Sealant fitters and builders squeeze out several cartridges a day, often from a ladder and in tight corners. They need a light, hand-squeezed caulking gun for standard 310 ml cartridges.

Their cartridges have slanted nozzles. The nozzle must point any way round without turning the hand, and stay there even with the pressure off. On release the user chooses: either the bead stops by itself, or the pressure stays on for a long run. Changing a cartridge needs no tool. The gun hangs from a ladder between beads, works outdoors in rain, and is sold hanging with a printed card.

The cartridge is given: 47 to 50 mm across, 215 to 220 mm long, bore 46 mm, spigot 15 mm, piston at least 10 mm inside the tail.

The maker is a hand-tool factory. Its presses cut steel up to 8 mm thick, and it can pinch a bar only at its ends.

| Target | Value |
|---|---|
| Yearly volume | 100,000 |
| Pressure on the sealant, no lasting bend | 0.8 MPa |
| Hand force at that pressure, at the trigger's tip, friction aside | 150 N at most |
| Sealant per full squeeze, whichever way it is set | 10 ml or more |
| Travel of the pusher | 190 mm or more |
| Aim of the nozzle | full turn, stays as set |
| Mass | 800 g at most |
| Size, pusher forward, without the card | 400 mm long, 250 mm high at most |
| Life | 50,000 full squeezes |
| Factory cost | 7 euros at most |

---

## What the cartridge asks for

The piston has an area of π/4 × 46² = 1,662 mm², so 0.8 MPa needs 1,330 N. I size the parts for 1,500 N, or 0.9 MPa. Ten millilitres are 6.0 mm of piston travel.

The thrust runs in a loop: pusher, cartridge, front seat, back along the cartridge, into the body. The trigger closes the loop, from its pivot to the pusher.

## Three choices of layout

| Question | Chosen | Alternative | Why the alternative loses |
|---|---|---|---|
| What carries the cartridge | two cups joined by two straps | half-barrel of the same 1.5 mm sheet | about 227 g against 120 g for the straps; the gun would weigh about 827 g, over the limit |
| What moves the pusher | plain rod gripped by tilting plates | toothed rod and pawl | over 200 mm of teeth to form, against the cost aim; the rod must also keep its teeth towards the pawl |
| How the nozzle is aimed | the whole frame turns, with spring friction | fixed frame, cartridge turned in it | under pressure the cartridge must be turned by its smooth tube, against the friction of its seat |

## Getting a 50 mm cartridge in and keeping it there

The rear cup has a 52 mm bore, the front cup 51 mm, and their floors are 229 mm apart. The parked push disc reaches 9 mm ahead of the rear floor, which leaves 220 mm clear.

The tail goes in first, at a slant, and then the spigot drops into an open slot in the front cup. The straps sit 15° below the horizontal, so their upper edges are 2 × 26 × sin 80.5° = 51.3 mm apart. Level straps would leave 47.3 mm, too little.

A 215 mm cartridge pushed against the front cup has its tail 14 mm from the rear floor. The rear cup is 18 mm deep outside, 16.5 mm inside, and so keeps 2.5 mm of it.

## Trigger: force against stroke

The drive pin is 14 mm from the pivot and the trigger's tip about 130 mm. At 1,330 N the tip needs 1,330 × 14/130 = 143 N. A swing of 35° moves the pin 8.5 mm forward.

An arm of 12.8 mm would need only 131 N, but would move the pin 7.7 mm. With the drip-stop that leaves 5.6 mm or 9.3 ml, too little. The longer arm has its price: a hand pulling 70 mm from the pivot needs 1,330 × 14/70 = 266 N, against 243 N.

## A plate that bites, and lets go

The drive plate's hole is 8.13 mm on an 8 mm rod. The pin pushes the plate's foot 17.0 to 17.7 mm below the rod, and the plate tilts until its hole's edges grip. It locks if friction exceeds the biting length over twice that arm.

An 8 mm long hole would need 8.1/(2 × 17.0) = 0.24, too much for greasy steel. I relieve the hole from both sides to a 2.5 mm land, which bites over 2.9 mm: 2.9/(2 × 17.0) = 0.085. A greasy rod may give little more, so the grip is to be tested on one.

At rest a lug and the pin hold the plate at 0.8°. It bites at 2.8° before plating, so the spring can slide it back freely. This gap costs 29.7 × tan 2.0° = 1.0 mm of each stroke and leaves 7.5 mm of advance.

## Holding the rod, and stopping the drip

A second plate, the release lever, grips the rod against going back. Its top bears on the body 16 mm above the rod and a brake spring slants it. The thumb squares it to free the rod.

Its top has 1.1 mm of room. It rides forward with the rod by that much, and both back off on release, so the pressure falls. A slider pushed up the lever fills that room and keeps the pressure on; I estimate the remaining back-off at 0.4 mm.

## The rod must not buckle

Fully forward, 224 mm of rod stands ahead of its front guide. Taken as a cantilever, an 8 mm rod buckles at π² × 210,000 × 201/(4 × 224²) = 2,080 N. A 6 mm rod would go at 660 N. This leaves out the 0.2 mm of play in the guides; the bending that it adds has to be worked out before release.

The rear end is a hook with a mouth of about 45 mm, for pulling and hanging. A 3 × 12 mm spring pin through the rod ends the feed, because the maker can't pinch ears into the middle of a bar.

## A swivel that carries the thrust

A headed bush, screwed tight into the body on its own shoulder, leaves the rear cup free to turn behind a 44 mm flange. A wave washer presses the cup on the flange with 130 N. At a friction of 0.15 that holds about 130 × 0.15 × (17 + 15.5) mm = 0.6 N·m. Under thrust the cup is pressed harder on the flange.

## Pieces, materials and processes

| Pieces | Material | Process | What it asks of the shape |
|---|---|---|---|
| Body, trigger | aluminium A380 | die cast, drilled, reamed or tapped, powder coated | parting in the middle plane, draft, slides for boss and fork |
| Drive plate | 42CrMo4, 52 HRC | blanked, drilled, hardened, land ground, zinc plated | 8 mm at most, round corners |
| Release lever | 42CrMo4, 52 HRC | progressive die, reamed, hardened, zinc plated | wide bend, hole well inside the edges |
| Rod | C45 | cut, threaded, drilled, bent, track induction hardened, zinc plated | one bend radius |
| Pins | 16MnCr5 | headed, groove rolled, case hardened, ground | plain shank |
| Swivel bush | C10C | cold headed, thread rolled, zinc plated | socket and bore in line |
| Cups, straps | mild steel S235 | drawn or pressed, spot welded, powder coated | round corners, laps that electrodes reach |
| Push disc | mild steel S235 | blanked and dished, zinc plated | sloping wall |
| Slider, spacer | acetal | moulded | even walls |
| Drive and brake springs | spring steel | coiled | clear of solid at full stroke |
| Tag | card | die cut | none beyond its outline |

Bought: two E-clips, the spring pin, two thin M8 nuts, the wave washer and the tag's loop.

## Building it from the body outwards

1. Weld cups and straps, then coat the frame.
2. Put the drive plate into the body's window, push the trigger's fork over the body, and fit pins and clips.
3. Drop in the drive spring, lay on spacer, washer and frame, and screw in the bush with thread locker. The 17 mm key reaches in through the open frame.
4. Fit the brake spring, then the release lever with its slider.
5. Press the stop pin into the rod and feed the rod in from behind. Add nut, disc and lock nut.
6. Hang on the card.

## Check against the brief

| Target | Verdict |
|---|---|
| Cartridge | met: bores 52 and 51 mm, 220 mm clear; a 220 mm cartridge needs its piston 9 mm inside the tail and has 10 |
| 0.8 MPa | to be tested; sized for 0.9 MPa |
| 150 N at the tip | met: 143 N |
| 10 ml per squeeze | to be tested; pressure held: 7.5 − 0.4 = 7.1 mm or 11.8 ml. Drip-stop: 7.5 − 1.1 = 6.4 mm or 10.6 ml |
| 190 mm travel | met: 213 mm |
| Aim | full turn met, no stop; holding to be tested, as only friction keeps the cartridge from turning in the frame |
| Bead stops or pressure stays, as chosen | to be tested; the rod backs off 1.1 mm or about 0.4 mm, but no sum shows the pressure left |
| 800 g | met: 720 g |
| 400 × 250 mm | met: 343 mm fully forward, 357 mm with the disc 14 mm short of that; about 222 mm high with the hook up |
| 50,000 squeezes | to be tested; hardened plates, pins and rod track serve it |
| 100,000 a year | to be tested; dies and moulds form all but the rod and springs |
| Cartridge change, ladder, rain, sale | no tool needed: met; hook and coatings to be tested; a 16 × 9 mm slot in the body takes the shop's hook and the card's loop |
| 7 euros | not costed; the plain rod, cast body, mild-steel frame and bought pin serve it |

I won't release the gun before the drip-stop volume is measured: 6.4 mm is only 0.4 mm more than ten millilitres need, and play in the plate's hole can cost more than the 1.0 mm.

Weak spots, of which I accept all but the first two:
- The release lever is estimated at 1,200 MPa at 1,500 N, against a yield of about 1,500. Still open: its fatigue over 50,000 squeezes must be worked out, and as zinc plating can embrittle steel of 52 HRC, it and the drive plate need baking afterwards or a zinc-flake coat.
- The front cup is estimated at 205 MPa against 235, with small local peaks above yield. Still open, as the brief allows no lasting bend: it needs more than 2 mm of sheet or a stronger steel, unless the peaks prove to be below yield at 1,330 N.
- The stop pin comes near yield if full thrust lands on one of its ends.
- The plates leave light bite marks on the rod.
- The shortest cartridge is held by only 2.5 mm of its tail.

design.py (build123d, millimetres) builds the pieces and their assembly, and ends with product, the parts list, where each made piece names the folder of its shop programs. Its other words: bodies: what moves as one, the first standing still; joins: how the copies of a body hold; joints: a tree, each at 0 in the pose drawn; holds_by: the pair that keeps a setting, or hand, or load; flexible: thin and springy; stops: copies that meet at the end of a range; followers: pushed along until they touch; springs: their two ends; order: each copy with the way it comes from, and how far; show: about six seconds of the product at work; stands: false if it is held, hung or bolted down; bends: pressed aside as the other moves; in_place: wound, tied or threaded where it sits; yearly: how many are made in a year; spec: the ratings, loads, sizes and flows of such a product; turn: leaves its place by turning.

FILE: design.py
"""Skeleton caulking gun with a turning frame, for 310 ml cartridges."""

from math import acos, atan2, cos, degrees, hypot, radians, sin, tan

from build123d import *

# Side views are (x, z): x from the back of the rear cup, z from the rod's axis.
AXIS_Z = 165
UPRIGHT = (Align.CENTER, Align.CENTER, Align.MIN)

# Frame; it takes the standard 310 ml cartridge, 47 to 50 across and 215 long
SHEET = 1.5  # rear cup and straps
FRONT_T, DISC_T = 2, 2  # front cup, which its slot weakens, and push disc
CUP_BORE, CUP_CORNER = 52, 2.5  # the rear cup takes the cartridge's tail at a slant
CUP_R = CUP_BORE / 2 + SHEET
SPACE, CARTRIDGE_L = 229, 215
TAIL_LAP = 2.5
FRAME_L = SHEET + SPACE + FRONT_T
REAR_DEPTH, FRONT_DEPTH = SHEET + SPACE - CARTRIDGE_L + TAIL_LAP, 16
NOZZLE_SLOT, SLOT_FLARE = 21, 18.5  # clears the cartridge's 15 mm spigot
SLOT_HALF = NOZZLE_SLOT / 2 * tan(radians(45 - SLOT_FLARE / 2))
SLOT_SIDE = [(SLOT_HALF, -NOZZLE_SLOT / 2, NOZZLE_SLOT / 2 - 0.5),
             (SLOT_HALF + CUP_BORE * tan(radians(SLOT_FLARE)), CUP_BORE - NOZZLE_SLOT / 2, 1)]
HORN_Z, HORN_TOP, HORN_DEPTH, HORN_R, LOBE_R = 4.6, 19.6, 5.5, 3, 2
STRAP_END, STRAP_ARC, STRAP_DROP = 5, 49, 15
JOGGLE_L, JOGGLE_R = 4, 4
SPOT_X, SPOT_ANGLE, SPOT_D, SPOT_DEPTH = 10, 14, 3.6, 0.3
SWIVEL = -4

# Rod and push disc
ROD_D, ROD_TIP, ROD_CHAMFER = 8, 210, 0.8
ROD_THREAD = 12  # M8
ROD_STRAIGHT, HOOK_R = 310.5, 13
HOOK = [(75, 25), (92, 14)]  # each bend's angle, and the straight after it
# The two ears that end the feed are the ends of a spring pin, as the bender pinches only a rod's ends
STOP_PIN_X, STOP_PIN_D, STOP_PIN_L, STOP_PIN_WALL = -86, 3, 12, 0.6  # ISO 8752; its ends land on the lever's flat, outside the countersink
DISC_X, DISC_D = 203.5, 38
DISC_DEPTH, DISC_HUB, DISC_CONE, DISC_BEND, DISC_HOLE = 6.5, 21, 31, 3, 8.2
NUT_AF, NUT_H = 13, 4  # ISO 4035 M8, one each side of the disc
GUIDE_D, BITE_D = 8.2, 8.13  # the lever's biting hole takes the 8.1 reamer, 0.03 over; the plate's is ground when hard


def bite_angle(land):
    """The slant at which a hole of that length bites the rod."""
    return degrees(acos(ROD_D / hypot(BITE_D, land)) - atan2(land, BITE_D))


# Swivel
FLANGE_X, FLANGE_D, FLANGE_T = -3.5, 45, 4.5
BUSH_THREAD, BUSH_PITCH, BUSH_REACH, BUSH_SHOULDER = 14, 1.5, 15, 24
BUSH_FLANGE, BUSH_FLANGE_T = 44, 2.5
SOCKET_AF, SOCKET_DEPTH = 17, NUT_H + 0.5  # for a 17 mm hex key; the rod's rear nut parks in it
BUSH_SEAT = SHEET - FLANGE_X
BUSH_TOP = BUSH_SEAT + BUSH_FLANGE_T
BUSH_BLANK = BUSH_THREAD - 0.65 * BUSH_PITCH
BOSS_D, BOSS_BORE, TAP_DEPTH = 24, BUSH_THREAD - BUSH_PITCH, BUSH_REACH + 2 * BUSH_PITCH
SWIVEL_HOLE = BUSH_SHOULDER + 0.4
WAVE_BORE, WAVE_D, WAVE_T = 27, 35, 1.5  # as fitted
SWIVEL_PLAY = 0.35  # between spacer and cup, which the wave washer takes up
SPACER_T, SPACER_RECESS = -FLANGE_X - SWIVEL_PLAY, WAVE_T - SWIVEL_PLAY

# Drive
PIVOT, DRIVE_PIN = (-41.5, -31), (-46, -17.7)  # 14 mm apart, for 10 ml with drip-stop
SWING, TRIGGER_W = 35.35, 18  # until the trigger's toe meets the grip
PIN_HOLE = 6
PIN_D, PIN_END = PIN_HOLE - 0.1, 2
PIN_HEAD, PIN_HEAD_H = 9, 2
CLIP_GROOVE, CLIP_D, CLIP_T = 5, 11, 0.7  # DIN 6799 size 5
GROOVE_Z = (TRIGGER_W + 0.5, TRIGGER_W + 0.55 + CLIP_T)
PIN_L = GROOVE_Z[1] + PIN_END
PLATE_T, PLATE_TOP = 8, 12
# A hole locks on the rod above a friction of its biting length over twice the arm of its load: 0.085 in plate and lever
PLATE_LAND, PLATE_LEAN = 2.5, 0.8  # the land is in the middle of the hole; at rest the plate leans 2 degrees short of its bite, 1.4 when plated
RELIEF_D, RELIEF_DEPTH, DRILL_POINT = 9, (PLATE_T - PLATE_LAND) / 2, 118  # each side of the land
RELIEF_CONE = (RELIEF_D - BITE_D) / 2 / tan(radians(DRILL_POINT / 2))
PLATE_X = DRIVE_PIN[0] + PIN_D / 2 + DRIVE_PIN[1] * tan(radians(PLATE_LEAN))
LUG_X, PIN_STOP_X = PLATE_X - PLATE_TOP * tan(radians(PLATE_LEAN)), DRIVE_PIN[0] - PIN_D / 2
PLATE_SIDE = [(3.5, -19.6, 2), (3.5, -9, 4), (10, -4, 2), (10, 5, 2), (4.5, PLATE_TOP, 2)]  # (y, z, radius)
DRIVE_SPRING_X = PLATE_X + PLATE_T + 0.1
DRIVE_SPRING = dict(wire=1, outer=11.6, fitted_length=FLANGE_X - BUSH_REACH - DRIVE_SPRING_X)

# Release lever and drip-stop slider; heights along the lever
LEVER_X, LEVER_T, LEVER_W, LEVER_TOP = -69, 3, 25, 18
TAB_Z, TAB_R, TAB_ANGLE, TAB_L, TAB_CORNER = -22, 12, 24, 13, 5
NOTCH_W, NOTCH_Z, LEVER_CORNER = 6, 12.6, 1.5
LEVER_SINK = 0.7  # a countersink at the back shortens the hole
SLANT = bite_angle(LEVER_T - LEVER_SINK)


def lever_back(z):
    """Where the slanted lever's rear face lies at that height."""
    return LEVER_X + z * tan(radians(SLANT)) - LEVER_T / 2


KNOB, KNOB_R, KNOB_W = (-75, 13), 4.3, 14
HEEL_Z, NECK_Z = 16, NOTCH_Z + 0.8  # the lever's ears bear on the knob's heel, level with its neck
HEEL_X = lever_back(HEEL_Z)
FREE_TRAVEL = 1.1  # drip-stop: so far the lever rides with the rod
SLIDER_Z, SLIDER_WALL, SLIDER_PLAY, SLIDER_LIP = (-14.5, 7.5), 1.8, 0.1, 2
SLIDER_TRAVEL, DETENT_Z, DETENT_R, DETENT = 5, -12, 2, 0.4
LEG_Z, LEG_T = -5, 1  # the root of the slider's two springy legs
NOTCH_R, DETENT_SPAN = DETENT_R + 0.05, LEVER_W + 2 * (DETENT_R - DETENT)
SLIDER_IN = (LEVER_T + 2 * SLIDER_PLAY, LEVER_W + 2 * SLIDER_PLAY)
SLIDER_OUT = tuple(size + 2 * SLIDER_WALL for size in SLIDER_IN)
SLIDER_SLOT, SLIDER_CORNER, SLIDER_END, SLIDER_BEVEL = ROD_D + 0.4, 0.8, 1.6, 2.5
BACK_X = -62  # the body's back
PAD_Z, PAD_PLAY = 11, 0.15  # pushed up, the slider's front wall comes between the lever and the body's pad
PAD_X, STOP_X = lever_back(PAD_Z) + LEVER_T + SLIDER_WALL + PAD_PLAY, lever_back(LEVER_TOP) + LEVER_T + FREE_TRAVEL
PEG_Z, PEG_D, PEG_L = -18.6, 4.5, 4.5
BRAKE_SPRING = dict(wire=0.6, outer=6.5, fitted_length=BACK_X - lever_back(PEG_Z) - LEVER_T - 0.1)

# Castings: corners are (x, z, radius); two more numbers move the corner in at the side face
DRAFT, ROOT_R = 3, 1.5
WEB_T, SPINE_W, RIB_W = 5.5, 22, 18  # widths across
PAD_D, PAD_T, HUB_D, HUB_T = 23, 7, 11, 8  # round the pivot
WEB = [(-70.6, NECK_Z, 0.8), (-71, 11, 0.5), (-74, 11, 0.5), (-74, 18.7, 1), (-69, 21.3, 8), (-48, 38.3, 4), (-31.5, 38.3, 4),
       (-6, 20.5, 1.5), (-6, -21, 1.5), (-49, -46, 20), (-54.5, -80, 200), (-62, -118, 200), (-68.5, -150, 10), (-69, -157, 1.5),
       (-74, -155, 1.5), (-75, -138, 10), (-66.5, -75, 10), (-72, -54, 2), (-66, -41.5, 2), (-61, -41.5, 0.5), (-61, PAD_Z, 0.5),
       (PAD_X + 0.5, PAD_Z, 0.5), (PAD_X, NECK_Z, 0.8)]
SPINE = [(BACK_X, 9.5, 1, 0.8, -0.8), (BACK_X, -44, 8, 1, -0.5), (-83, -61, 2.5, 2.8, 0.4), (-68.7, -65, 9, 2.5, 1.5),
         (-73.8, -105, 200, 3, 0), (-81.2, -146, 40, 3.5, 0), (-74.3, -167.2, 2.5, 1, 3.5), (-64.8, -156.5, 2, -2, 0),
         (-68.5, -151, 4, -1, 0), (-58, -85, 20, -1, 0), (-51, -45, 5, -1, 0), (-53.5, 9.5, 1, -1, -0.8)]
SPINE_HOLLOW = [(-58, 20, 5), (-58, -40, 10), (-56.5, -46, 2), (-63, -48.2, 6), (-73, -56, 4), (-64, -65, 12),
                (-67.5, -100, 200), (-74, -148, 30), (-70.5, -160, 4), (-55, -154, 5), (-35, 20, 5)]
TOP_RIB = [(-60, 6, 1.5), (-61.5, 13, 5), (-53, 20, 10), (-25, 20, 6), (-22.5, 9, 1.5), (-27, 9, 1.5), (-29, 14, 1),
           (-51, 14, 7), (-56, 6, 1.5)]
FRONT_RIB, FRONT_RIB_W = [(-30, 17.6, 2), (-30, 21.8, 2), (-4, 21.8, 2), (-4, 17.6, 2)], 9.5
LUG = [(-46, 8, 0.5), (-46, 16, 0.5), (-42, 16, 0.5), (-42, 8, 0.5)]
GUSSET, GUSSET_W = [(-14, -2.2, 1.8), (-14, 2.2, 1.8), (-4, 2.2, 1.8), (-4, -2.2, 1.8)], 40
HEEL_DRAFT = NOTCH_W / 2 * tan(radians(DRAFT))  # the lever's ears bear this far off the parting's outline
HEEL = [(-78, 15.5, 1), (-73.5, 19.3, 3), (HEEL_X + HEEL_DRAFT, 19.3, 1), (HEEL_X + HEEL_DRAFT, HEEL_Z - 0.4, 1), (-74, 10.5, 1)]
LEVER_PAD = [(STOP_X - HEEL_DRAFT, 19.3, 1), (-61, 19.3, 3), (-58, 8, 1), (BACK_X - 0.5, 8, 1), (PAD_X, PAD_Z - 0.5, 1),
             (PAD_X, NECK_Z + 0.2, 1), (STOP_X - HEEL_DRAFT, HEEL_Z, 1)]
WINDOW_X, WINDOW_Z = -25, -21.8
WINDOW = [(-56, 9, 1), (LUG_X, 9, 1), (LUG_X, 15, 1), (WINDOW_X, 15, 4), (WINDOW_X, WINDOW_Z, 4.6),
          (PIN_STOP_X, WINDOW_Z, 2.5), (PIN_STOP_X, -12, 2), (-56, -9, 5)]
FIN_SLOT_AT, FIN_SLOT, FIN_HOLE_AT, FIN_HOLE = (-40.3, 28.2), (16, 9), (-25.4, 26.9), 6.5
FIN_BEVEL = 0.8
EJECTORS, EJECTOR_D, EJECTOR_DEPTH = [(-53, 27), (-19.5, 16), (-18, -18.5), (-61.5, -55)], 4.5, 0.5
KNUCKLE, KNUCKLE_D, RIB_NICK = (-59.5, -44.3), 3, -13
TOE_X, TOE_Z = 18.5, -149
TRIGGER = [(-57.5, -14, 7.5, 1, -0.4), (-41, -6.6, 7.5, -0.4, -1), (-32, -31, 28, -1, -0.9), (-14, -43.5, 40, -2, -1.8),
           (3.5, -50, 2.5, -13.5, 0.5), (-7.5, -60, 8, -5, 0), (6.5, -94, 130, -9, 0), (7.8, -129.5, 4, -6.5, 0.5),
           (13, -138.5, 18, -3.5, -1.5), (23, -143.3, 1, -1.5, -2), (21, TOE_Z, 1, -0.7, 1), (14, TOE_Z, 7, 0.4, 1),
           (-3.5, -131.5, 35, 1, 0.4), (-12, -79, 110, 1, 0.4), (-34, -49.5, 60, 0.8, 0.8), (-48, -38.5, 18, 0.9, 0.7)]
FORK_GAP, FORK_DRAFT = 9.2, 1.5  # at the pivot; it opens backward
FORK = [(-90, 0, 1), (-15, 0, 1), (-15, -27, 1), (-31, -36.5, 1), (-18, -46, 20), (-4.5, -51, 2), (-13, -59, 10), (0.5, -95, 130),
        (1.5, -130, 15), (13, -146, 3), (5, -156, 1), (-90, -156, 1)]

# Hang tag
TAG, TAG_T, TAG_CORNER, TAG_HOLE, TAG_EDGE = (60, 42), 0.5, 4, 4, (8, 6.5)
TAG_AT, TAG_ANGLE = (-33, 42), 31
LOOP_AT, LOOP_R, LOOP_WIRE, LOOP_LEAN = (-35, 36.5), 6, 1.5, 20


def outline(corners):
    """A side view with round corners."""
    with BuildSketch() as view:
        with BuildLine():
            FilletPolyline(*[c[:2] for c in corners], radius=[c[2] for c in corners], close=True)
        make_face()
    return view.face()


def both_sides(corners):
    return corners + [(-y, z, r) for y, z, r in reversed(corners)]


def crowned(corners, width):
    """One half of a handle, curving in from the parting to its side face."""
    levels = [(0, 0), (width / 4, 0.32), (width / 2, 1)]
    views = [Pos(0, 0, h) * outline([(x + k * dx, z + k * dz, r) for x, z, r, dx, dz in corners]) for h, k in levels]
    return Solid.make_loft([view.outer_wire() for view in views])


def drafted(view, height, edge=0, angle=DRAFT):
    """A drafted pad with a rounded top edge."""
    with BuildPart() as pad:
        extrude(view, height)
        draft(pad.faces().sort_by(Axis.Z)[1:-1], Plane.XY, angle)
        if edge:
            fillet(pad.edges().group_by(Axis.Z)[-1], edge)
    return pad.part


def pressed_section(points, inner_radius, thickness=SHEET):
    """The section of a pressing about its middle line."""
    with BuildSketch() as section:
        with BuildLine():
            FilletPolyline(*points, radius=inner_radius + thickness / 2)
        trace(line_width=thickness)
    return section.sketch


def top_rib():
    """The rib over the window, blended into the web."""
    with BuildPart() as rib:
        Box(200, 200, WEB_T)
        web = rib.faces().sort_by(Axis.Z)[-1]
        add(drafted(outline(TOP_RIB), RIB_W / 2, 0.5, angle=6))
        fillet(rib.faces().filter_by(Plane(web)).sort_by(Axis.Z)[1].inner_wires()[0].edges(), ROOT_R)
        split(bisect_by=Plane(web))
    return rib.part


def body_casting():
    """The body before its bores; it lies flat, parted at z = 0."""
    hollow = drafted(outline(SPINE_HOLLOW), (SPINE_W - WEB_T) / 2, ROOT_R, angle=10).mirror(Plane.XY)
    with BuildPart() as body:
        # Grip, web and ribs
        add(crowned(SPINE, SPINE_W))
        add(Pos(0, 0, SPINE_W / 2) * hollow, mode=Mode.SUBTRACT)
        add(drafted(outline(WEB), WEB_T / 2, 0.8))
        add(top_rib())
        add(drafted(outline(FRONT_RIB), FRONT_RIB_W / 2, 0.6, angle=14))
        add(drafted(outline(LUG), PAD_T / 2 + 1))
        add(drafted(outline(HEEL), KNOB_W / 2))
        add(drafted(outline(LEVER_PAD), KNOB_W / 2))
        for at, d, t in ((KNOB, 2 * KNOB_R, KNOB_W), (PIVOT, PAD_D, PAD_T), (PIVOT, HUB_D, HUB_T)):
            with Locations(at):
                Cone(d / 2, d / 2 - t / 2 * tan(radians(DRAFT)), t / 2, align=UPRIGHT)
        with Locations((*KNOB, KNOB_W / 2), (*KNUCKLE, SPINE_W / 2)):
            Cylinder(KNUCKLE_D / 2, 2 * EJECTOR_DEPTH, mode=Mode.SUBTRACT)
        with Locations((BACK_X, RIB_NICK, SPINE_W / 2 + 0.3)):
            Cylinder(1, SPINE_W / 2, rotation=(0, 90, 0), mode=Mode.SUBTRACT)
        # Boss and flange
        with BuildSketch() as boss:
            Polygon((WINDOW_X - 1, 0), (FLANGE_X, 0), (FLANGE_X, FLANGE_D / 2), (FLANGE_X - FLANGE_T, FLANGE_D / 2),
                    (FLANGE_X - FLANGE_T - 1, BOSS_D / 2), (WINDOW_X - 1, BOSS_D / 2), align=None)
            fillet(boss.vertices().filter_by_position(Axis.X, WINDOW_X, FLANGE_X - 1), 1.2)
        revolve(axis=Axis.X, revolution_arc=180)
        with BuildSketch(Plane.YZ.offset(WINDOW_X - 1)) as root:
            Circle(BOSS_D / 2)
            Rectangle(BOSS_D + 4 * ROOT_R, WEB_T)
            fillet(root.vertices().group_by(Axis.X)[1] + root.vertices().group_by(Axis.X)[-2], ROOT_R)
            split(bisect_by=Plane.ZX, keep=Keep.TOP)
        extrude(amount=FLANGE_X - WINDOW_X)
        add(drafted(outline(GUSSET), GUSSET_W / 2, 0.4))
        # Window and hanging holes
        with BuildSketch(mode=Mode.PRIVATE) as openings:
            add(outline(WINDOW))
            with Locations(FIN_SLOT_AT):
                SlotOverall(*FIN_SLOT)
            with Locations(FIN_HOLE_AT):
                Circle(FIN_HOLE / 2)
        for opening in openings.faces():
            add(drafted(opening, BOSS_D / 2 + 0.5, angle=-DRAFT), mode=Mode.SUBTRACT)
        for opening in openings.faces().sort_by(Axis.Y)[1:]:
            add(Pos(0, 0, WEB_T / 2 - FIN_BEVEL) * drafted(opening, FIN_BEVEL + 0.2, angle=-45), mode=Mode.SUBTRACT)
        mirror(about=Plane.XY)
        # The brake spring's peg, which also stops the lever
        with BuildSketch(Plane.YZ.offset(BACK_X + 1)):
            with Locations((PEG_Z, 0)):
                Circle(PEG_D / 2)
        extrude(amount=-PEG_L - 1)
        # Ejector marks
        with Locations(*[(x, z, WEB_T / 2) for x, z in EJECTORS]):
            Cylinder(EJECTOR_D / 2, 2 * EJECTOR_DEPTH, mode=Mode.SUBTRACT)
    return body.part


def make_body():
    with BuildPart() as body:
        add(body_casting())
        with Locations(Plane.YZ.offset(FLANGE_X)):
            Hole(BUSH_THREAD / 2, TAP_DEPTH)
            Hole(BOSS_BORE / 2, FLANGE_X - WINDOW_X + 1)
            Hole(GUIDE_D / 2, FLANGE_X - BACK_X + 1)
        with Locations(PIVOT):
            Hole(PIN_HOLE / 2)
    return body.part


def fork_core():
    """The tapered room between the trigger's cheeks."""
    with BuildPart() as core:
        extrude(outline(FORK), TRIGGER_W / 2)
        split(bisect_by=Plane(Pos(*PIVOT, FORK_GAP / 2) * Rot(0, FORK_DRAFT, 0)), keep=Keep.BOTTOM)
        fillet(core.faces().filter_by(GeomType.PLANE).sort_by(Axis.Z)[-1].edges(), 0.8)
        mirror(about=Plane.XY)
    return core.part


def trigger_blank():
    with BuildPart() as blank:
        add(crowned(TRIGGER, TRIGGER_W))
        mirror(about=Plane.XY)
    return blank.part


def make_trigger():
    with BuildPart() as trigger:
        add(trigger_blank())
        add(fork_core(), mode=Mode.SUBTRACT)
        with Locations(PIVOT, DRIVE_PIN):
            Hole(PIN_HOLE / 2)
    return trigger.part


def make_pin():
    with BuildPart() as pin:
        with BuildSketch(Plane.XZ) as section:
            Polygon((0, -PIN_HEAD_H), (PIN_HEAD / 2, -PIN_HEAD_H), (PIN_HEAD / 2, 0), (PIN_D / 2, 0), (PIN_D / 2, PIN_L), (0, PIN_L), align=None)
            fillet(section.vertices().group_by(Axis.Y)[0].sort_by(Axis.X)[-1], 1)
            fillet(section.vertices().group_by(Axis.Y)[-1].sort_by(Axis.X)[-1], 0.5)
            with Locations((CLIP_GROOVE / 2, GROOVE_Z[0])):
                Rectangle(1, GROOVE_Z[1] - GROOVE_Z[0], align=Align.MIN, mode=Mode.SUBTRACT)
        revolve(axis=Axis.Z)
    return pin.part


def make_clip():
    """DIN 6799 E-clip."""
    with BuildPart() as clip:
        with BuildSketch():
            Circle(CLIP_D / 2)
            Circle(CLIP_GROOVE / 2, mode=Mode.SUBTRACT)
            Polygon((1.2, -2.1), (6, -3.2), (6, 3.2), (1.2, 2.1), align=None, mode=Mode.SUBTRACT)
            for start in (95, 205):
                SlotArc(CenterArc((0, 0), 3, start + 15, 30, mode=Mode.PRIVATE), 1.8, mode=Mode.SUBTRACT)
        extrude(amount=CLIP_T)
    return clip.part


def make_drive_plate():
    with BuildPart() as plate:
        extrude(outline(both_sides(PLATE_SIDE)), PLATE_T / 2)
        Hole(BITE_D / 2)
        with Locations((0, 0, PLATE_LAND / 2)):
            Cone(BITE_D / 2, RELIEF_D / 2, RELIEF_CONE, align=UPRIGHT, mode=Mode.SUBTRACT)
        with Locations((0, 0, PLATE_T / 2)):
            Hole(RELIEF_D / 2, RELIEF_DEPTH - RELIEF_CONE)
        mirror(about=Plane.XY)
    return plate.part


def make_spring(wire, outer, fitted_length):
    # A coil spring, drawn as the tube that it fills
    with BuildPart() as spring:
        with BuildSketch():
            Circle(outer / 2)
            Circle(outer / 2 - wire, mode=Mode.SUBTRACT)
        extrude(amount=fitted_length)
    return spring.part


def lever_flat(bottom):
    """The lever's outline, down to the given height."""
    with BuildSketch() as flat:
        with Locations((0, bottom)):
            Rectangle(LEVER_W, LEVER_TOP - bottom, align=(Align.CENTER, Align.MIN))
        with Locations((0, NOTCH_Z)):
            Rectangle(NOTCH_W, LEVER_T * 2, align=(Align.CENTER, Align.MIN), mode=Mode.SUBTRACT)
        fillet(flat.vertices().filter_by_position(Axis.Y, NOTCH_Z - 1, LEVER_TOP + 1), LEVER_CORNER)
        with Locations((0, DETENT_Z + SLIDER_TRAVEL / 2)), GridLocations(DETENT_SPAN, SLIDER_TRAVEL, 2, 2):
            Circle(NOTCH_R, mode=Mode.SUBTRACT)
        Circle(BITE_D / 2, mode=Mode.SUBTRACT)
    return flat.sketch

def make_release_lever():
    with BuildPart() as lever:
        extrude(lever_flat(TAB_Z), LEVER_T / 2, both=True)
        bend = Axis((0, TAB_Z, -LEVER_T / 2 - TAB_R), (1, 0, 0))
        foot = lever.faces().sort_by(Axis.Y)[0]
        revolve(foot, bend, TAB_ANGLE)
        way = Vector(0, -1, 0).rotate(Axis.X, TAB_ANGLE)
        extrude(foot.rotate(bend, TAB_ANGLE), TAB_L, dir=way)
        fillet(lever.faces().sort_by(Axis((0, 0, 0), way))[-1].edges().sort_by(SortBy.LENGTH)[:2], TAB_CORNER)
        with Locations((0, 0, -LEVER_T / 2)):
            Cone(BITE_D / 2 + LEVER_SINK, BITE_D / 2, LEVER_SINK, align=UPRIGHT, mode=Mode.SUBTRACT)
    return lever.part

def slider_cuts(reach):
    """The rod's slot, and the two slits that free the legs and leave a detent bump on each"""
    slit = SLIDER_LIP + SLIDER_WALL - LEG_T
    with BuildPart() as cuts:
        with BuildSketch(Plane.YZ.offset(-SLIDER_OUT[0] / 2 - 1)):
            with Locations((0, LEG_Z)), GridLocations(SLIDER_OUT[1] - 2 * LEG_T - slit, 0, 2, 1):
                Rectangle(slit, LEG_Z + 1 - SLIDER_Z[0], align=(Align.CENTER, Align.MAX))
            with Locations((0, DETENT_Z)), GridLocations(DETENT_SPAN, 0, 2, 1):
                Circle(DETENT_R, mode=Mode.SUBTRACT)
            with Locations((0, -SLIDER_TRAVEL / 2)):
                SlotCenterToCenter(SLIDER_TRAVEL, SLIDER_SLOT, rotation=90)
        extrude(amount=reach)
    return cuts.part


def make_slider():
    """A clip that is guided on the lever; a tongue and two springy legs below it."""
    opening, behind = SLIDER_IN[1] - 2 * SLIDER_LIP, (Align.MAX, Align.CENTER)
    with BuildSketch() as clip:
        RectangleRounded(*SLIDER_OUT, SLIDER_CORNER)
        Rectangle(*SLIDER_IN, mode=Mode.SUBTRACT)
        Rectangle(SLIDER_OUT[0], opening, align=behind, mode=Mode.SUBTRACT)
    with BuildSketch() as legs:
        RectangleRounded(*SLIDER_OUT, SLIDER_CORNER)
        with Locations((SLIDER_IN[0] / 2, 0)):
            Rectangle(SLIDER_OUT[0], opening + 1, align=behind, mode=Mode.SUBTRACT)
    with BuildPart() as slider:
        with Locations((0, 0, LEG_Z)):
            add(drafted(clip.face(), SLIDER_Z[1] - LEG_Z, angle=0.5))
            add(drafted(legs.face(), LEG_Z - SLIDER_Z[0], angle=0.5).mirror(Plane.XY))
        with BuildSketch(Plane.XZ):
            with Locations((0, SLIDER_Z[0])):
                RectangleRounded(SLIDER_OUT[0] + 0.2, SLIDER_Z[1] - SLIDER_Z[0], SLIDER_END, align=(Align.CENTER, Align.MIN))
        extrude(amount=SLIDER_OUT[1], both=True, mode=Mode.INTERSECT)
        with BuildSketch(Plane.YZ) as ends:
            with Locations((0, SLIDER_Z[0])):
                Rectangle(SLIDER_OUT[1] + 0.2, SLIDER_Z[1] - SLIDER_Z[0], align=(Align.CENTER, Align.MIN))
            fillet(ends.vertices().group_by(Axis.Y)[-1], SLIDER_END)
            chamfer(ends.vertices().group_by(Axis.Y)[0], LEG_T / 2, SLIDER_BEVEL, reference=ends.edges().sort_by(Axis.Y)[0])
        extrude(amount=SLIDER_OUT[0], both=True, mode=Mode.INTERSECT)
        add(slider_cuts(2 * SLIDER_OUT[0]), mode=Mode.SUBTRACT)
    return slider.part


def make_rod():
    with BuildPart() as rod:
        with BuildLine() as path:
            run = Line((0, 0), (-ROD_STRAIGHT, 0))
            for angle, straight in HOOK:
                bend = JernArc(run @ 1, run % 1, HOOK_R, -angle)
                run = Line(bend @ 1, bend @ 1 + (bend % 1) * straight)
        with BuildSketch(Plane.YZ):
            Circle(ROD_D / 2)
        sweep(path=path.wire())
        chamfer(rod.faces().filter_by(GeomType.PLANE).edges(), ROD_CHAMFER)
        with Locations(Pos(STOP_PIN_X - ROD_TIP, 0) * Rot(90, 0, 0)):
            Hole(STOP_PIN_D / 2)
    return rod.part


def make_stop_pin():
    """ISO 8752 slotted spring pin, as fitted."""
    with BuildPart() as pin:
        Cylinder(STOP_PIN_D / 2, STOP_PIN_L)
        chamfer(pin.edges().filter_by(GeomType.CIRCLE), STOP_PIN_WALL / 3)
        Hole(STOP_PIN_D / 2 - STOP_PIN_WALL)
        Box(STOP_PIN_D, STOP_PIN_WALL / 3, STOP_PIN_L, align=(Align.MAX, Align.CENTER, Align.CENTER), mode=Mode.SUBTRACT)
    return pin.part


def disc_shell(diameter):
    low, high = DISC_T / 2, DISC_DEPTH - DISC_T / 2
    with BuildPart() as shell:
        with BuildSketch(Plane.XZ):
            add(pressed_section([(0, low), (DISC_HUB / 2, low), (DISC_CONE / 2, high), (diameter / 2, high)], DISC_BEND, DISC_T))
        revolve(axis=Axis.Z)
    return shell.part


def make_push_disc():
    with BuildPart() as disc:
        add(disc_shell(DISC_D))
        Hole(DISC_HOLE / 2)
    return disc.part


def make_nut():
    with BuildPart() as nut:
        with BuildSketch():
            RegularPolygon(NUT_AF / 2, 6, major_radius=False)
            Circle(ROD_D / 2, mode=Mode.SUBTRACT)
        extrude(amount=NUT_H)
    return nut.part


def drawn_cup(depth, thickness):
    with BuildPart() as cup:
        with BuildSketch(Plane.XZ):
            middle = CUP_R - thickness / 2
            add(pressed_section([(0, thickness / 2), (middle, thickness / 2), (middle, depth)], CUP_CORNER, thickness))
        revolve(axis=Axis.Z)
    return cup.part


def make_rear_cup():
    with BuildPart() as cup:
        add(drawn_cup(REAR_DEPTH, SHEET))
        Hole(SWIVEL_HOLE / 2)
    return cup.part


def make_front_cup():
    with BuildPart() as cup:
        add(drawn_cup(FRONT_DEPTH, FRONT_T))
        with BuildSketch() as slotted:
            Circle(CUP_R + 0.1)
            add(outline(both_sides(SLOT_SIDE)), mode=Mode.SUBTRACT)
            fillet(slotted.vertices().group_by(Axis.Y)[-1], LOBE_R)
        extrude(amount=FRONT_DEPTH + 1, both=True, mode=Mode.INTERSECT)
        # Above the straps the rim is trimmed back to two round horns, so that the cartridge drops in
        with BuildSketch(Plane.YZ):
            add(outline([(HORN_Z, CUP_R, 1), (HORN_Z, HORN_DEPTH, HORN_R), (HORN_TOP, HORN_DEPTH, HORN_R), (HORN_TOP, -2, 1),
                         (CUP_R, -2, 1), (CUP_R, CUP_R, 1)]))
        extrude(amount=CUP_R + 1, both=True, mode=Mode.SUBTRACT)
    return cup.part


def strap_shell(end, arc):
    """The curved strip, joggled down flush with the rear cup's bore; its crest lies along +z."""
    lap, rear, front = CUP_R + SHEET / 2, REAR_DEPTH + 1, FRAME_L - FRONT_DEPTH - 1
    line = [(end, lap), (rear, lap), (rear + JOGGLE_L, lap - SHEET), (front - JOGGLE_L, lap - SHEET), (front, lap), (FRAME_L - end, lap)]
    with BuildPart() as shell:
        with BuildSketch(Plane.XY.rotated((90 - arc / 2, 0, 0))):
            add(pressed_section(line, JOGGLE_R))
        revolve(axis=Axis.X, revolution_arc=arc)
    return shell.part


def make_strap():
    with BuildPart() as strap:
        add(strap_shell(STRAP_END, STRAP_ARC))
        # Dimples of the spot welds
        ball = (SPOT_D ** 2 / 4 + SPOT_DEPTH ** 2) / (2 * SPOT_DEPTH)
        centre = CUP_R + SHEET + ball - SPOT_DEPTH
        with Locations(*[Rot(a, 0, 0) * Pos(x, 0, centre) for a in (-SPOT_ANGLE, SPOT_ANGLE) for x in (SPOT_X, FRAME_L - SPOT_X)]):
            Sphere(ball, rotation=(0, 90, 90), mode=Mode.SUBTRACT)
    return strap.part


def make_swivel_bush():
    with BuildPart() as bush:
        with BuildSketch(Plane.XZ) as section:
            Polygon((0, -BUSH_REACH), (BUSH_THREAD / 2, -BUSH_REACH), (BUSH_THREAD / 2, -BUSH_PITCH), (BUSH_BLANK / 2, -BUSH_PITCH),
                    (BUSH_BLANK / 2, 0), (BUSH_SHOULDER / 2, 0), (BUSH_SHOULDER / 2, BUSH_SEAT), (BUSH_FLANGE / 2, BUSH_SEAT),
                    (BUSH_FLANGE / 2, BUSH_TOP), (0, BUSH_TOP), align=None)
            fillet(section.vertices().group_by(Axis.X)[-1], 0.5)
        revolve(axis=Axis.Z)
        with BuildSketch(Plane.XY.offset(BUSH_TOP)):
            RegularPolygon(SOCKET_AF / 2, 6, major_radius=False)
        extrude(amount=-SOCKET_DEPTH, mode=Mode.SUBTRACT)
        Hole(GUIDE_D / 2)
    return bush.part


def make_spacer():
    with BuildPart() as spacer:
        with BuildSketch():
            Circle(FLANGE_D / 2)
        extrude(amount=SPACER_T, taper=1)
        with Locations((0, 0, SPACER_T)):
            CounterBoreHole(SWIVEL_HOLE / 2, WAVE_D / 2 + 1, SPACER_RECESS)
        fillet(spacer.faces().filter_by(Plane.XY).sort_by(Axis.Z)[1].outer_wire().edges(), 0.7)
    return spacer.part


def make_wave_washer():
    # A thin waved ring, drawn as the room that it fills when fitted
    with BuildPart() as washer:
        with BuildSketch():
            Circle(WAVE_D / 2)
            Circle(WAVE_BORE / 2, mode=Mode.SUBTRACT)
        extrude(amount=WAVE_T)
    return washer.part


def make_tag():
    with BuildPart() as tag:
        with BuildSketch():
            with Locations((-TAG_EDGE[0], -TAG_EDGE[1])):
                RectangleRounded(*TAG, TAG_CORNER, align=Align.MIN)
            Circle(TAG_HOLE / 2, mode=Mode.SUBTRACT)
        extrude(amount=TAG_T)
    return tag.part


def make_tag_loop():
    with BuildPart() as loop:
        Torus(LOOP_R, LOOP_WIRE / 2)
    return loop.part


def at(x, z=0, y=0):
    return [x, y, AXIS_Z + z]


if __name__ == "__main__":
    side, along = Rot(90, 0, 0), Plane.YZ.location
    frame = Pos(at(0)) * Rot(SWIVEL, 0, 0)
    lever = Pos(at(LEVER_X)) * Rot(0, SLANT, 0)
    pin, clip, nut, strap = make_pin(), make_clip(), make_nut(), make_strap()
    clip_y = TRIGGER_W / 2 - GROOVE_Z[0] - 0.025
    assembly = Compound(children=[
        Pos(at(0)) * side * make_body(),  # Body-1
        Pos(at(0)) * side * make_trigger(),  # Trigger-1
        *[Pos(at(*p, TRIGGER_W / 2)) * side * pin for p in (PIVOT, DRIVE_PIN)],  # Pin
        *[Pos(at(*p, clip_y)) * side * Rot(0, 0, a) * clip for p, a in ((PIVOT, 240), (DRIVE_PIN, 20))],  # E-clip
        Pos(at(PLATE_X + PLATE_T / 2)) * Rot(0, -PLATE_LEAN, 0) * along * make_drive_plate(),  # Drive plate-1
        Pos(at(DRIVE_SPRING_X)) * along * make_spring(**DRIVE_SPRING),  # Drive spring-1
        lever * along * make_release_lever(),  # Release lever-1
        lever * make_slider(),  # Slider-1
        Pos(at(BACK_X - BRAKE_SPRING["fitted_length"], PEG_Z)) * along * make_spring(**BRAKE_SPRING),  # Brake spring-1
        Pos(at(ROD_TIP)) * side * make_rod(),  # Rod-1
        Pos(at(STOP_PIN_X)) * make_stop_pin(),  # Stop pin-1
        Pos(at(DISC_X)) * along * make_push_disc(),  # Push disc-1
        Pos(at(DISC_X - NUT_H)) * along * nut,  # Nut-1
        Pos(at(DISC_X + DISC_T)) * along * nut,  # Lock nut-1
        Pos(at(FLANGE_X)) * along * make_swivel_bush(),  # Swivel bush-1
        Pos(at(FLANGE_X)) * along * make_spacer(),  # Spacer-1
        Pos(at(-WAVE_T)) * along * make_wave_washer(),  # Wave washer-1
        frame * along * make_rear_cup(),  # Rear cup-1
        frame * Pos(FRAME_L, 0, 0) * Rot(0, 0, 180) * along * make_front_cup(),  # Front cup-1
        *[frame * Rot(way * (90 + STRAP_DROP), 0, 0) * strap for way in (1, -1)],  # Strap
        Pos(at(*TAG_AT, WEB_T / 2 + TAG_T)) * side * Rot(0, 0, TAG_ANGLE) * make_tag(),  # Tag-1
        Pos(at(*LOOP_AT)) * Rot(0, 90 + LOOP_LEAN, 0) * make_tag_loop(),  # Tag loop-1
    ])

X, Y = [1, 0, 0], [0, 1, 0]
UP_LEVER = [sin(radians(SLANT)), 0, cos(radians(SLANT))]
ARM = (DRIVE_PIN[0] - PIVOT[0], DRIVE_PIN[1] - PIVOT[1])
STROKE = ARM[0] * (cos(radians(SWING)) - 1) + ARM[1] * sin(radians(SWING))
ROD_BACK = FLANGE_X + BUSH_TOP - DISC_X  # the disc parks on the bush, inside the rear cup
ROD_OUT = lever_back(-STOP_PIN_L / 2) - STOP_PIN_X - STOP_PIN_D / 2
RELEASE = -3.25
LOST = (PLATE_TOP - DRIVE_PIN[1]) * tan(radians(bite_angle(PLATE_LAND) - PLATE_LEAN))  # while the plate cocks about the lug
START, STEP = -120, STROKE - LOST - FREE_TRAVEL
THRUST = 1500

product = {
    "name": "Skeleton caulking gun",
    "yearly": 100000,
    "stands": False,
    "pieces": {
        "Body": {"folder": "body", "material": "aluminium A380", "finish": "#1e1f24 paint",
                 "threads": [{"male": False, "d": BUSH_THREAD, "pitch": BUSH_PITCH, "from": [FLANGE_X, 0, 0], "to": [FLANGE_X - TAP_DEPTH, 0, 0]}]},
        "Trigger": {"folder": "trigger", "material": "aluminium A380", "finish": "#1e1f24 paint"},
        "Pin": {"folder": "pin", "material": "case-hardening steel 16MnCr5", "finish": "blackened steel"},
        "E-clip": {"bought": "DIN6799 5", "finish": "blackened steel"},
        "Drive plate": {"folder": "drive_plate", "material": "alloy steel 42CrMo4", "finish": "zinc steel"},
        "Drive spring": {"folder": "drive_spring", "material": "spring steel", "finish": "blackened steel"},
        "Release lever": {"folder": "release_lever", "material": "alloy steel 42CrMo4", "finish": "zinc steel"},
        # Only the slider's two detent legs bend
        "Slider": {"folder": "slider", "material": "acetal (POM)", "finish": "#a81e2c plastic", "flexible": True},
        "Brake spring": {"folder": "brake_spring", "material": "spring steel", "finish": "blackened steel"},
        "Rod": {"folder": "rod", "material": "steel C45", "finish": "zinc steel"},
        "Stop pin": {"bought": "ISO 8752 spring pin 3 x 12", "material": "spring steel", "finish": "zinc steel", "grams": 0.4},
        "Push disc": {"folder": "push_disc", "material": "mild steel S235", "finish": "zinc steel"},
        "Nut": {"bought": "ISO4035 M8"},
        "Lock nut": {"bought": "ISO4035 M8"},
        "Swivel bush": {"folder": "swivel_bush", "material": "cold-heading steel C10C", "finish": "zinc steel",
                        "threads": [{"male": True, "d": BUSH_THREAD, "pitch": BUSH_PITCH, "from": [0, 0, -BUSH_REACH], "to": [0, 0, -BUSH_PITCH]}]},
        "Spacer": {"folder": "spacer", "material": "acetal (POM)", "finish": "black plastic"},
        "Wave washer": {"bought": "wave spring washer 27 x 35 x 0.5, free height 2.5, 130 N at 1.5 mm",
                        "material": "spring steel", "finish": "blackened steel", "grams": 1.5},
        "Rear cup": {"folder": "rear_cup", "material": "mild steel S235", "finish": "#e86a00 paint"},
        "Front cup": {"folder": "front_cup", "material": "mild steel S235", "finish": "#e86a00 paint"},
        "Strap": {"folder": "strap", "material": "mild steel S235", "finish": "#e86a00 paint"},
        "Tag": {"folder": "tag", "material": "card", "finish": "white card"},
        "Tag loop": {"bought": "nylon loop fastener for tags", "material": "PA6", "finish": "clear", "grams": 0.1},
    },
    "bodies": {
        "body": ["Body-1"],
        "frame": ["Rear cup-1", "Front cup-1", "Strap-1", "Strap-2"],
        # The pins and their clips are free to turn in the trigger, and the pivot may as well stand with the body
        "trigger": ["Trigger-1", "Pin-1", "Pin-2", "E-clip-1", "E-clip-2"],
        "plate": ["Drive plate-1"],
        "rod": ["Rod-1", "Stop pin-1", "Push disc-1", "Nut-1", "Lock nut-1"],
        "lever": ["Release lever-1"],
        "slider": ["Slider-1"],
    },
    "joins": [
        *[[f"Strap-{n}", cup, "weld"] for n in (1, 2) for cup in ("Rear cup-1", "Front cup-1")],  # spot welds
        ["Swivel bush-1", "Body-1", "glue"],  # thread locker, as the frame turns on the bush
        ["Stop pin-1", "Rod-1", "press"],
        # Tag and loop swing freely, and are cut off before use
        ["Tag loop-1", "Body-1", "linked"],
        ["Tag-1", "Tag loop-1", "linked"],
    ],
    "joints": [
        {"name": "squeeze", "type": "hinge", "on": "body", "moves": "trigger", "at": at(*PIVOT), "axis": Y, "range": [0, SWING]},
        # The plate slides on the rod. Going forward it cocks by up to 2 degrees, bites and takes the rod along;
        {"name": "drive", "type": "slide", "on": "body", "moves": "plate", "at": at(PLATE_X), "axis": X, "range": [0, STROKE]},
        # The brake spring cocks the lever on the rod, which is held against going back only, and turns once the lever is pressed
        {"name": "feed", "type": "turn-slide", "on": "body", "moves": "rod", "at": at(FLANGE_X), "axis": X, "range": {"slide": [ROD_BACK, ROD_OUT]},
         "holds_by": ["Release lever-1", "Rod-1"]},
        # The lever slides only locked to the rod, which carries it both ways, and only with the slider down
        {"name": "brake", "type": "turn-slide", "on": "body", "moves": "lever", "at": at(HEEL_X, HEEL_Z), "axis": X, "about": Y,
         "range": {"slide": [0, FREE_TRAVEL], "turn": [RELEASE, 0]}},
        {"name": "select", "type": "slide", "on": "lever", "moves": "slider", "at": at(LEVER_X), "axis": UP_LEVER, "range": [0, SLIDER_TRAVEL],
         "holds_by": ["Slider-1", "Release lever-1"]},
        {"name": "swivel", "type": "hinge", "on": "body", "moves": "frame", "at": at(0), "axis": X, "holds_by": ["Wave washer-1", "Rear cup-1"]},
    ],
    "followers": [{"joint": "drive", "between": ["Drive plate-1", "Pin-2"], "toward": -1}],
    "bends": [["Slider-1", "Release lever-1"]],
    "stops": [
        {"joint": "squeeze", "at": 0, "between": ["Pin-2", "Body-1"]},
        {"joint": "squeeze", "at": SWING, "between": ["Trigger-1", "Body-1"]},
        {"joint": "feed.slide", "at": ROD_BACK, "between": ["Push disc-1", "Swivel bush-1"]},
        {"joint": "feed.slide", "at": ROD_OUT, "between": ["Stop pin-1", "Release lever-1"]},
        {"joint": "brake.turn", "at": RELEASE, "between": ["Release lever-1", "Body-1"]},
        {"joint": "brake.turn", "at": 0, "between": ["Release lever-1", "Rod-1"]},
        {"joint": "brake.slide", "at": 0, "between": ["Release lever-1", "Body-1"]},
        {"joint": "brake.slide", "at": FREE_TRAVEL, "between": ["Release lever-1", "Body-1"]},
        {"joint": "select", "at": 0, "between": ["Slider-1", "Rod-1"]},
        {"joint": "select", "at": SLIDER_TRAVEL, "between": ["Slider-1", "Rod-1"]},
    ],
    "springs": [
        {"copy": "Drive spring-1", "from": ["plate", at(DRIVE_SPRING_X)], "to": ["body", at(FLANGE_X - BUSH_REACH)]},
        {"copy": "Brake spring-1", "from": ["lever", at(BACK_X - BRAKE_SPRING["fitted_length"], PEG_Z)], "to": ["body", at(BACK_X, PEG_Z)]},
    ],
    "order": [
        {"group": "frame", "steps": [
            {"put": ["Rear cup-1"]},
            {"put": ["Strap-1"], "from": [0, -1, 0], "travel": 20},
            {"put": ["Strap-2"], "from": Y, "travel": 20},
            {"put": ["Front cup-1"], "from": X, "travel": 25}]},
        {"group": "brake", "steps": [
            {"put": ["Release lever-1"]},
            {"put": ["Slider-1"], "from": UP_LEVER, "travel": 35}]},
        {"group": "rod", "steps": [
            {"put": ["Rod-1"]},
            {"put": ["Stop pin-1"], "from": [0, 0, -1], "travel": 15}]},
        {"put": ["Body-1"]},
        {"put": ["Drive plate-1"], "from": [0, -1, 0], "travel": 30},
        {"put": ["Trigger-1"], "from": [0.6, 0, -0.8], "travel": 70},
        {"put": ["Pin-1", "Pin-2"], "from": Y, "travel": 30},
        {"put": ["E-clip-1"], "from": [0.5, 0, 0.87], "travel": 10},
        {"put": ["E-clip-2"], "from": [-0.94, 0, -0.34], "travel": 10},
        {"put": ["Drive spring-1"], "from": X, "travel": 40},
        {"put": ["Spacer-1"], "from": X, "travel": 10},
        {"put": ["Wave washer-1"], "from": X, "travel": 10},
        {"put": ["@frame"], "from": X, "travel": 20},
        {"put": ["Swivel bush-1"], "path": [[45, 0, 0], [0, 0, 60]]},
        {"put": ["Brake spring-1"], "from": [-1, 0, 0], "travel": 25},
        {"put": ["@brake"], "turn": {"at": at(HEEL_X, HEEL_Z), "axis": Y, "angle": 12}, "path": [[-2.5, 0, -10], [-40, 0, 0]]},
        {"put": ["@rod"], "from": [-1, 0, 0], "travel": 300},
        {"put": ["Nut-1"], "path": [[15, 0, 0], [0, 0, 50]]},
        {"put": ["Push disc-1"], "path": [[9, 0, 0], [0, 0, 60]]},
        {"put": ["Lock nut-1"], "from": X, "travel": 40},
        {"put": ["Tag-1"], "from": Y, "travel": 20},
        {"put": ["Tag loop-1"], "in_place": "threaded"},
    ],
    "show": [
        {"move": {"brake.turn": RELEASE}, "seconds": 0.3},
        {"move": {"feed.slide": START}, "seconds": 0.9},
        {"move": {"brake.turn": 0}, "seconds": 0.2},
        # Two strokes with drip-stop: lever and rod back off together
        *[step for n in (1, 2) for step in (
            {"move": {"squeeze": SWING, "feed.slide": START + n * STEP + FREE_TRAVEL, "brake.slide": FREE_TRAVEL}, "seconds": 0.7},
            {"move": {"squeeze": 0, "feed.slide": START + n * STEP, "brake.slide": 0}, "seconds": 0.4})],
        # One with the slider up, which holds the pressure
        {"move": {"select": SLIDER_TRAVEL}, "seconds": 0.4},
        {"move": {"squeeze": SWING, "feed.slide": START + 3 * STEP + FREE_TRAVEL}, "seconds": 0.7},
        {"move": {"squeeze": 0}, "seconds": 0.4},
        {"move": {"swivel": 90}, "seconds": 1},
    ],
    "spec": {
        "size": [356.5, None, None],
        "grams": 720,
        # The work is done by the rod, which goes up to 1 mm less than the plate, and 1.1 less again with drip-stop
        "work": [{"drive": "squeeze", "by": "hand", "out": "drive", "travel": 8.2, "newtons": THRUST}],
        "loads": [{"on": "Front cup-1", "newtons": THRUST, "way": X}, {"joint": "feed.slide", "newtons": THRUST}, {"joint": "squeeze", "newtons": 150}],
    },
}
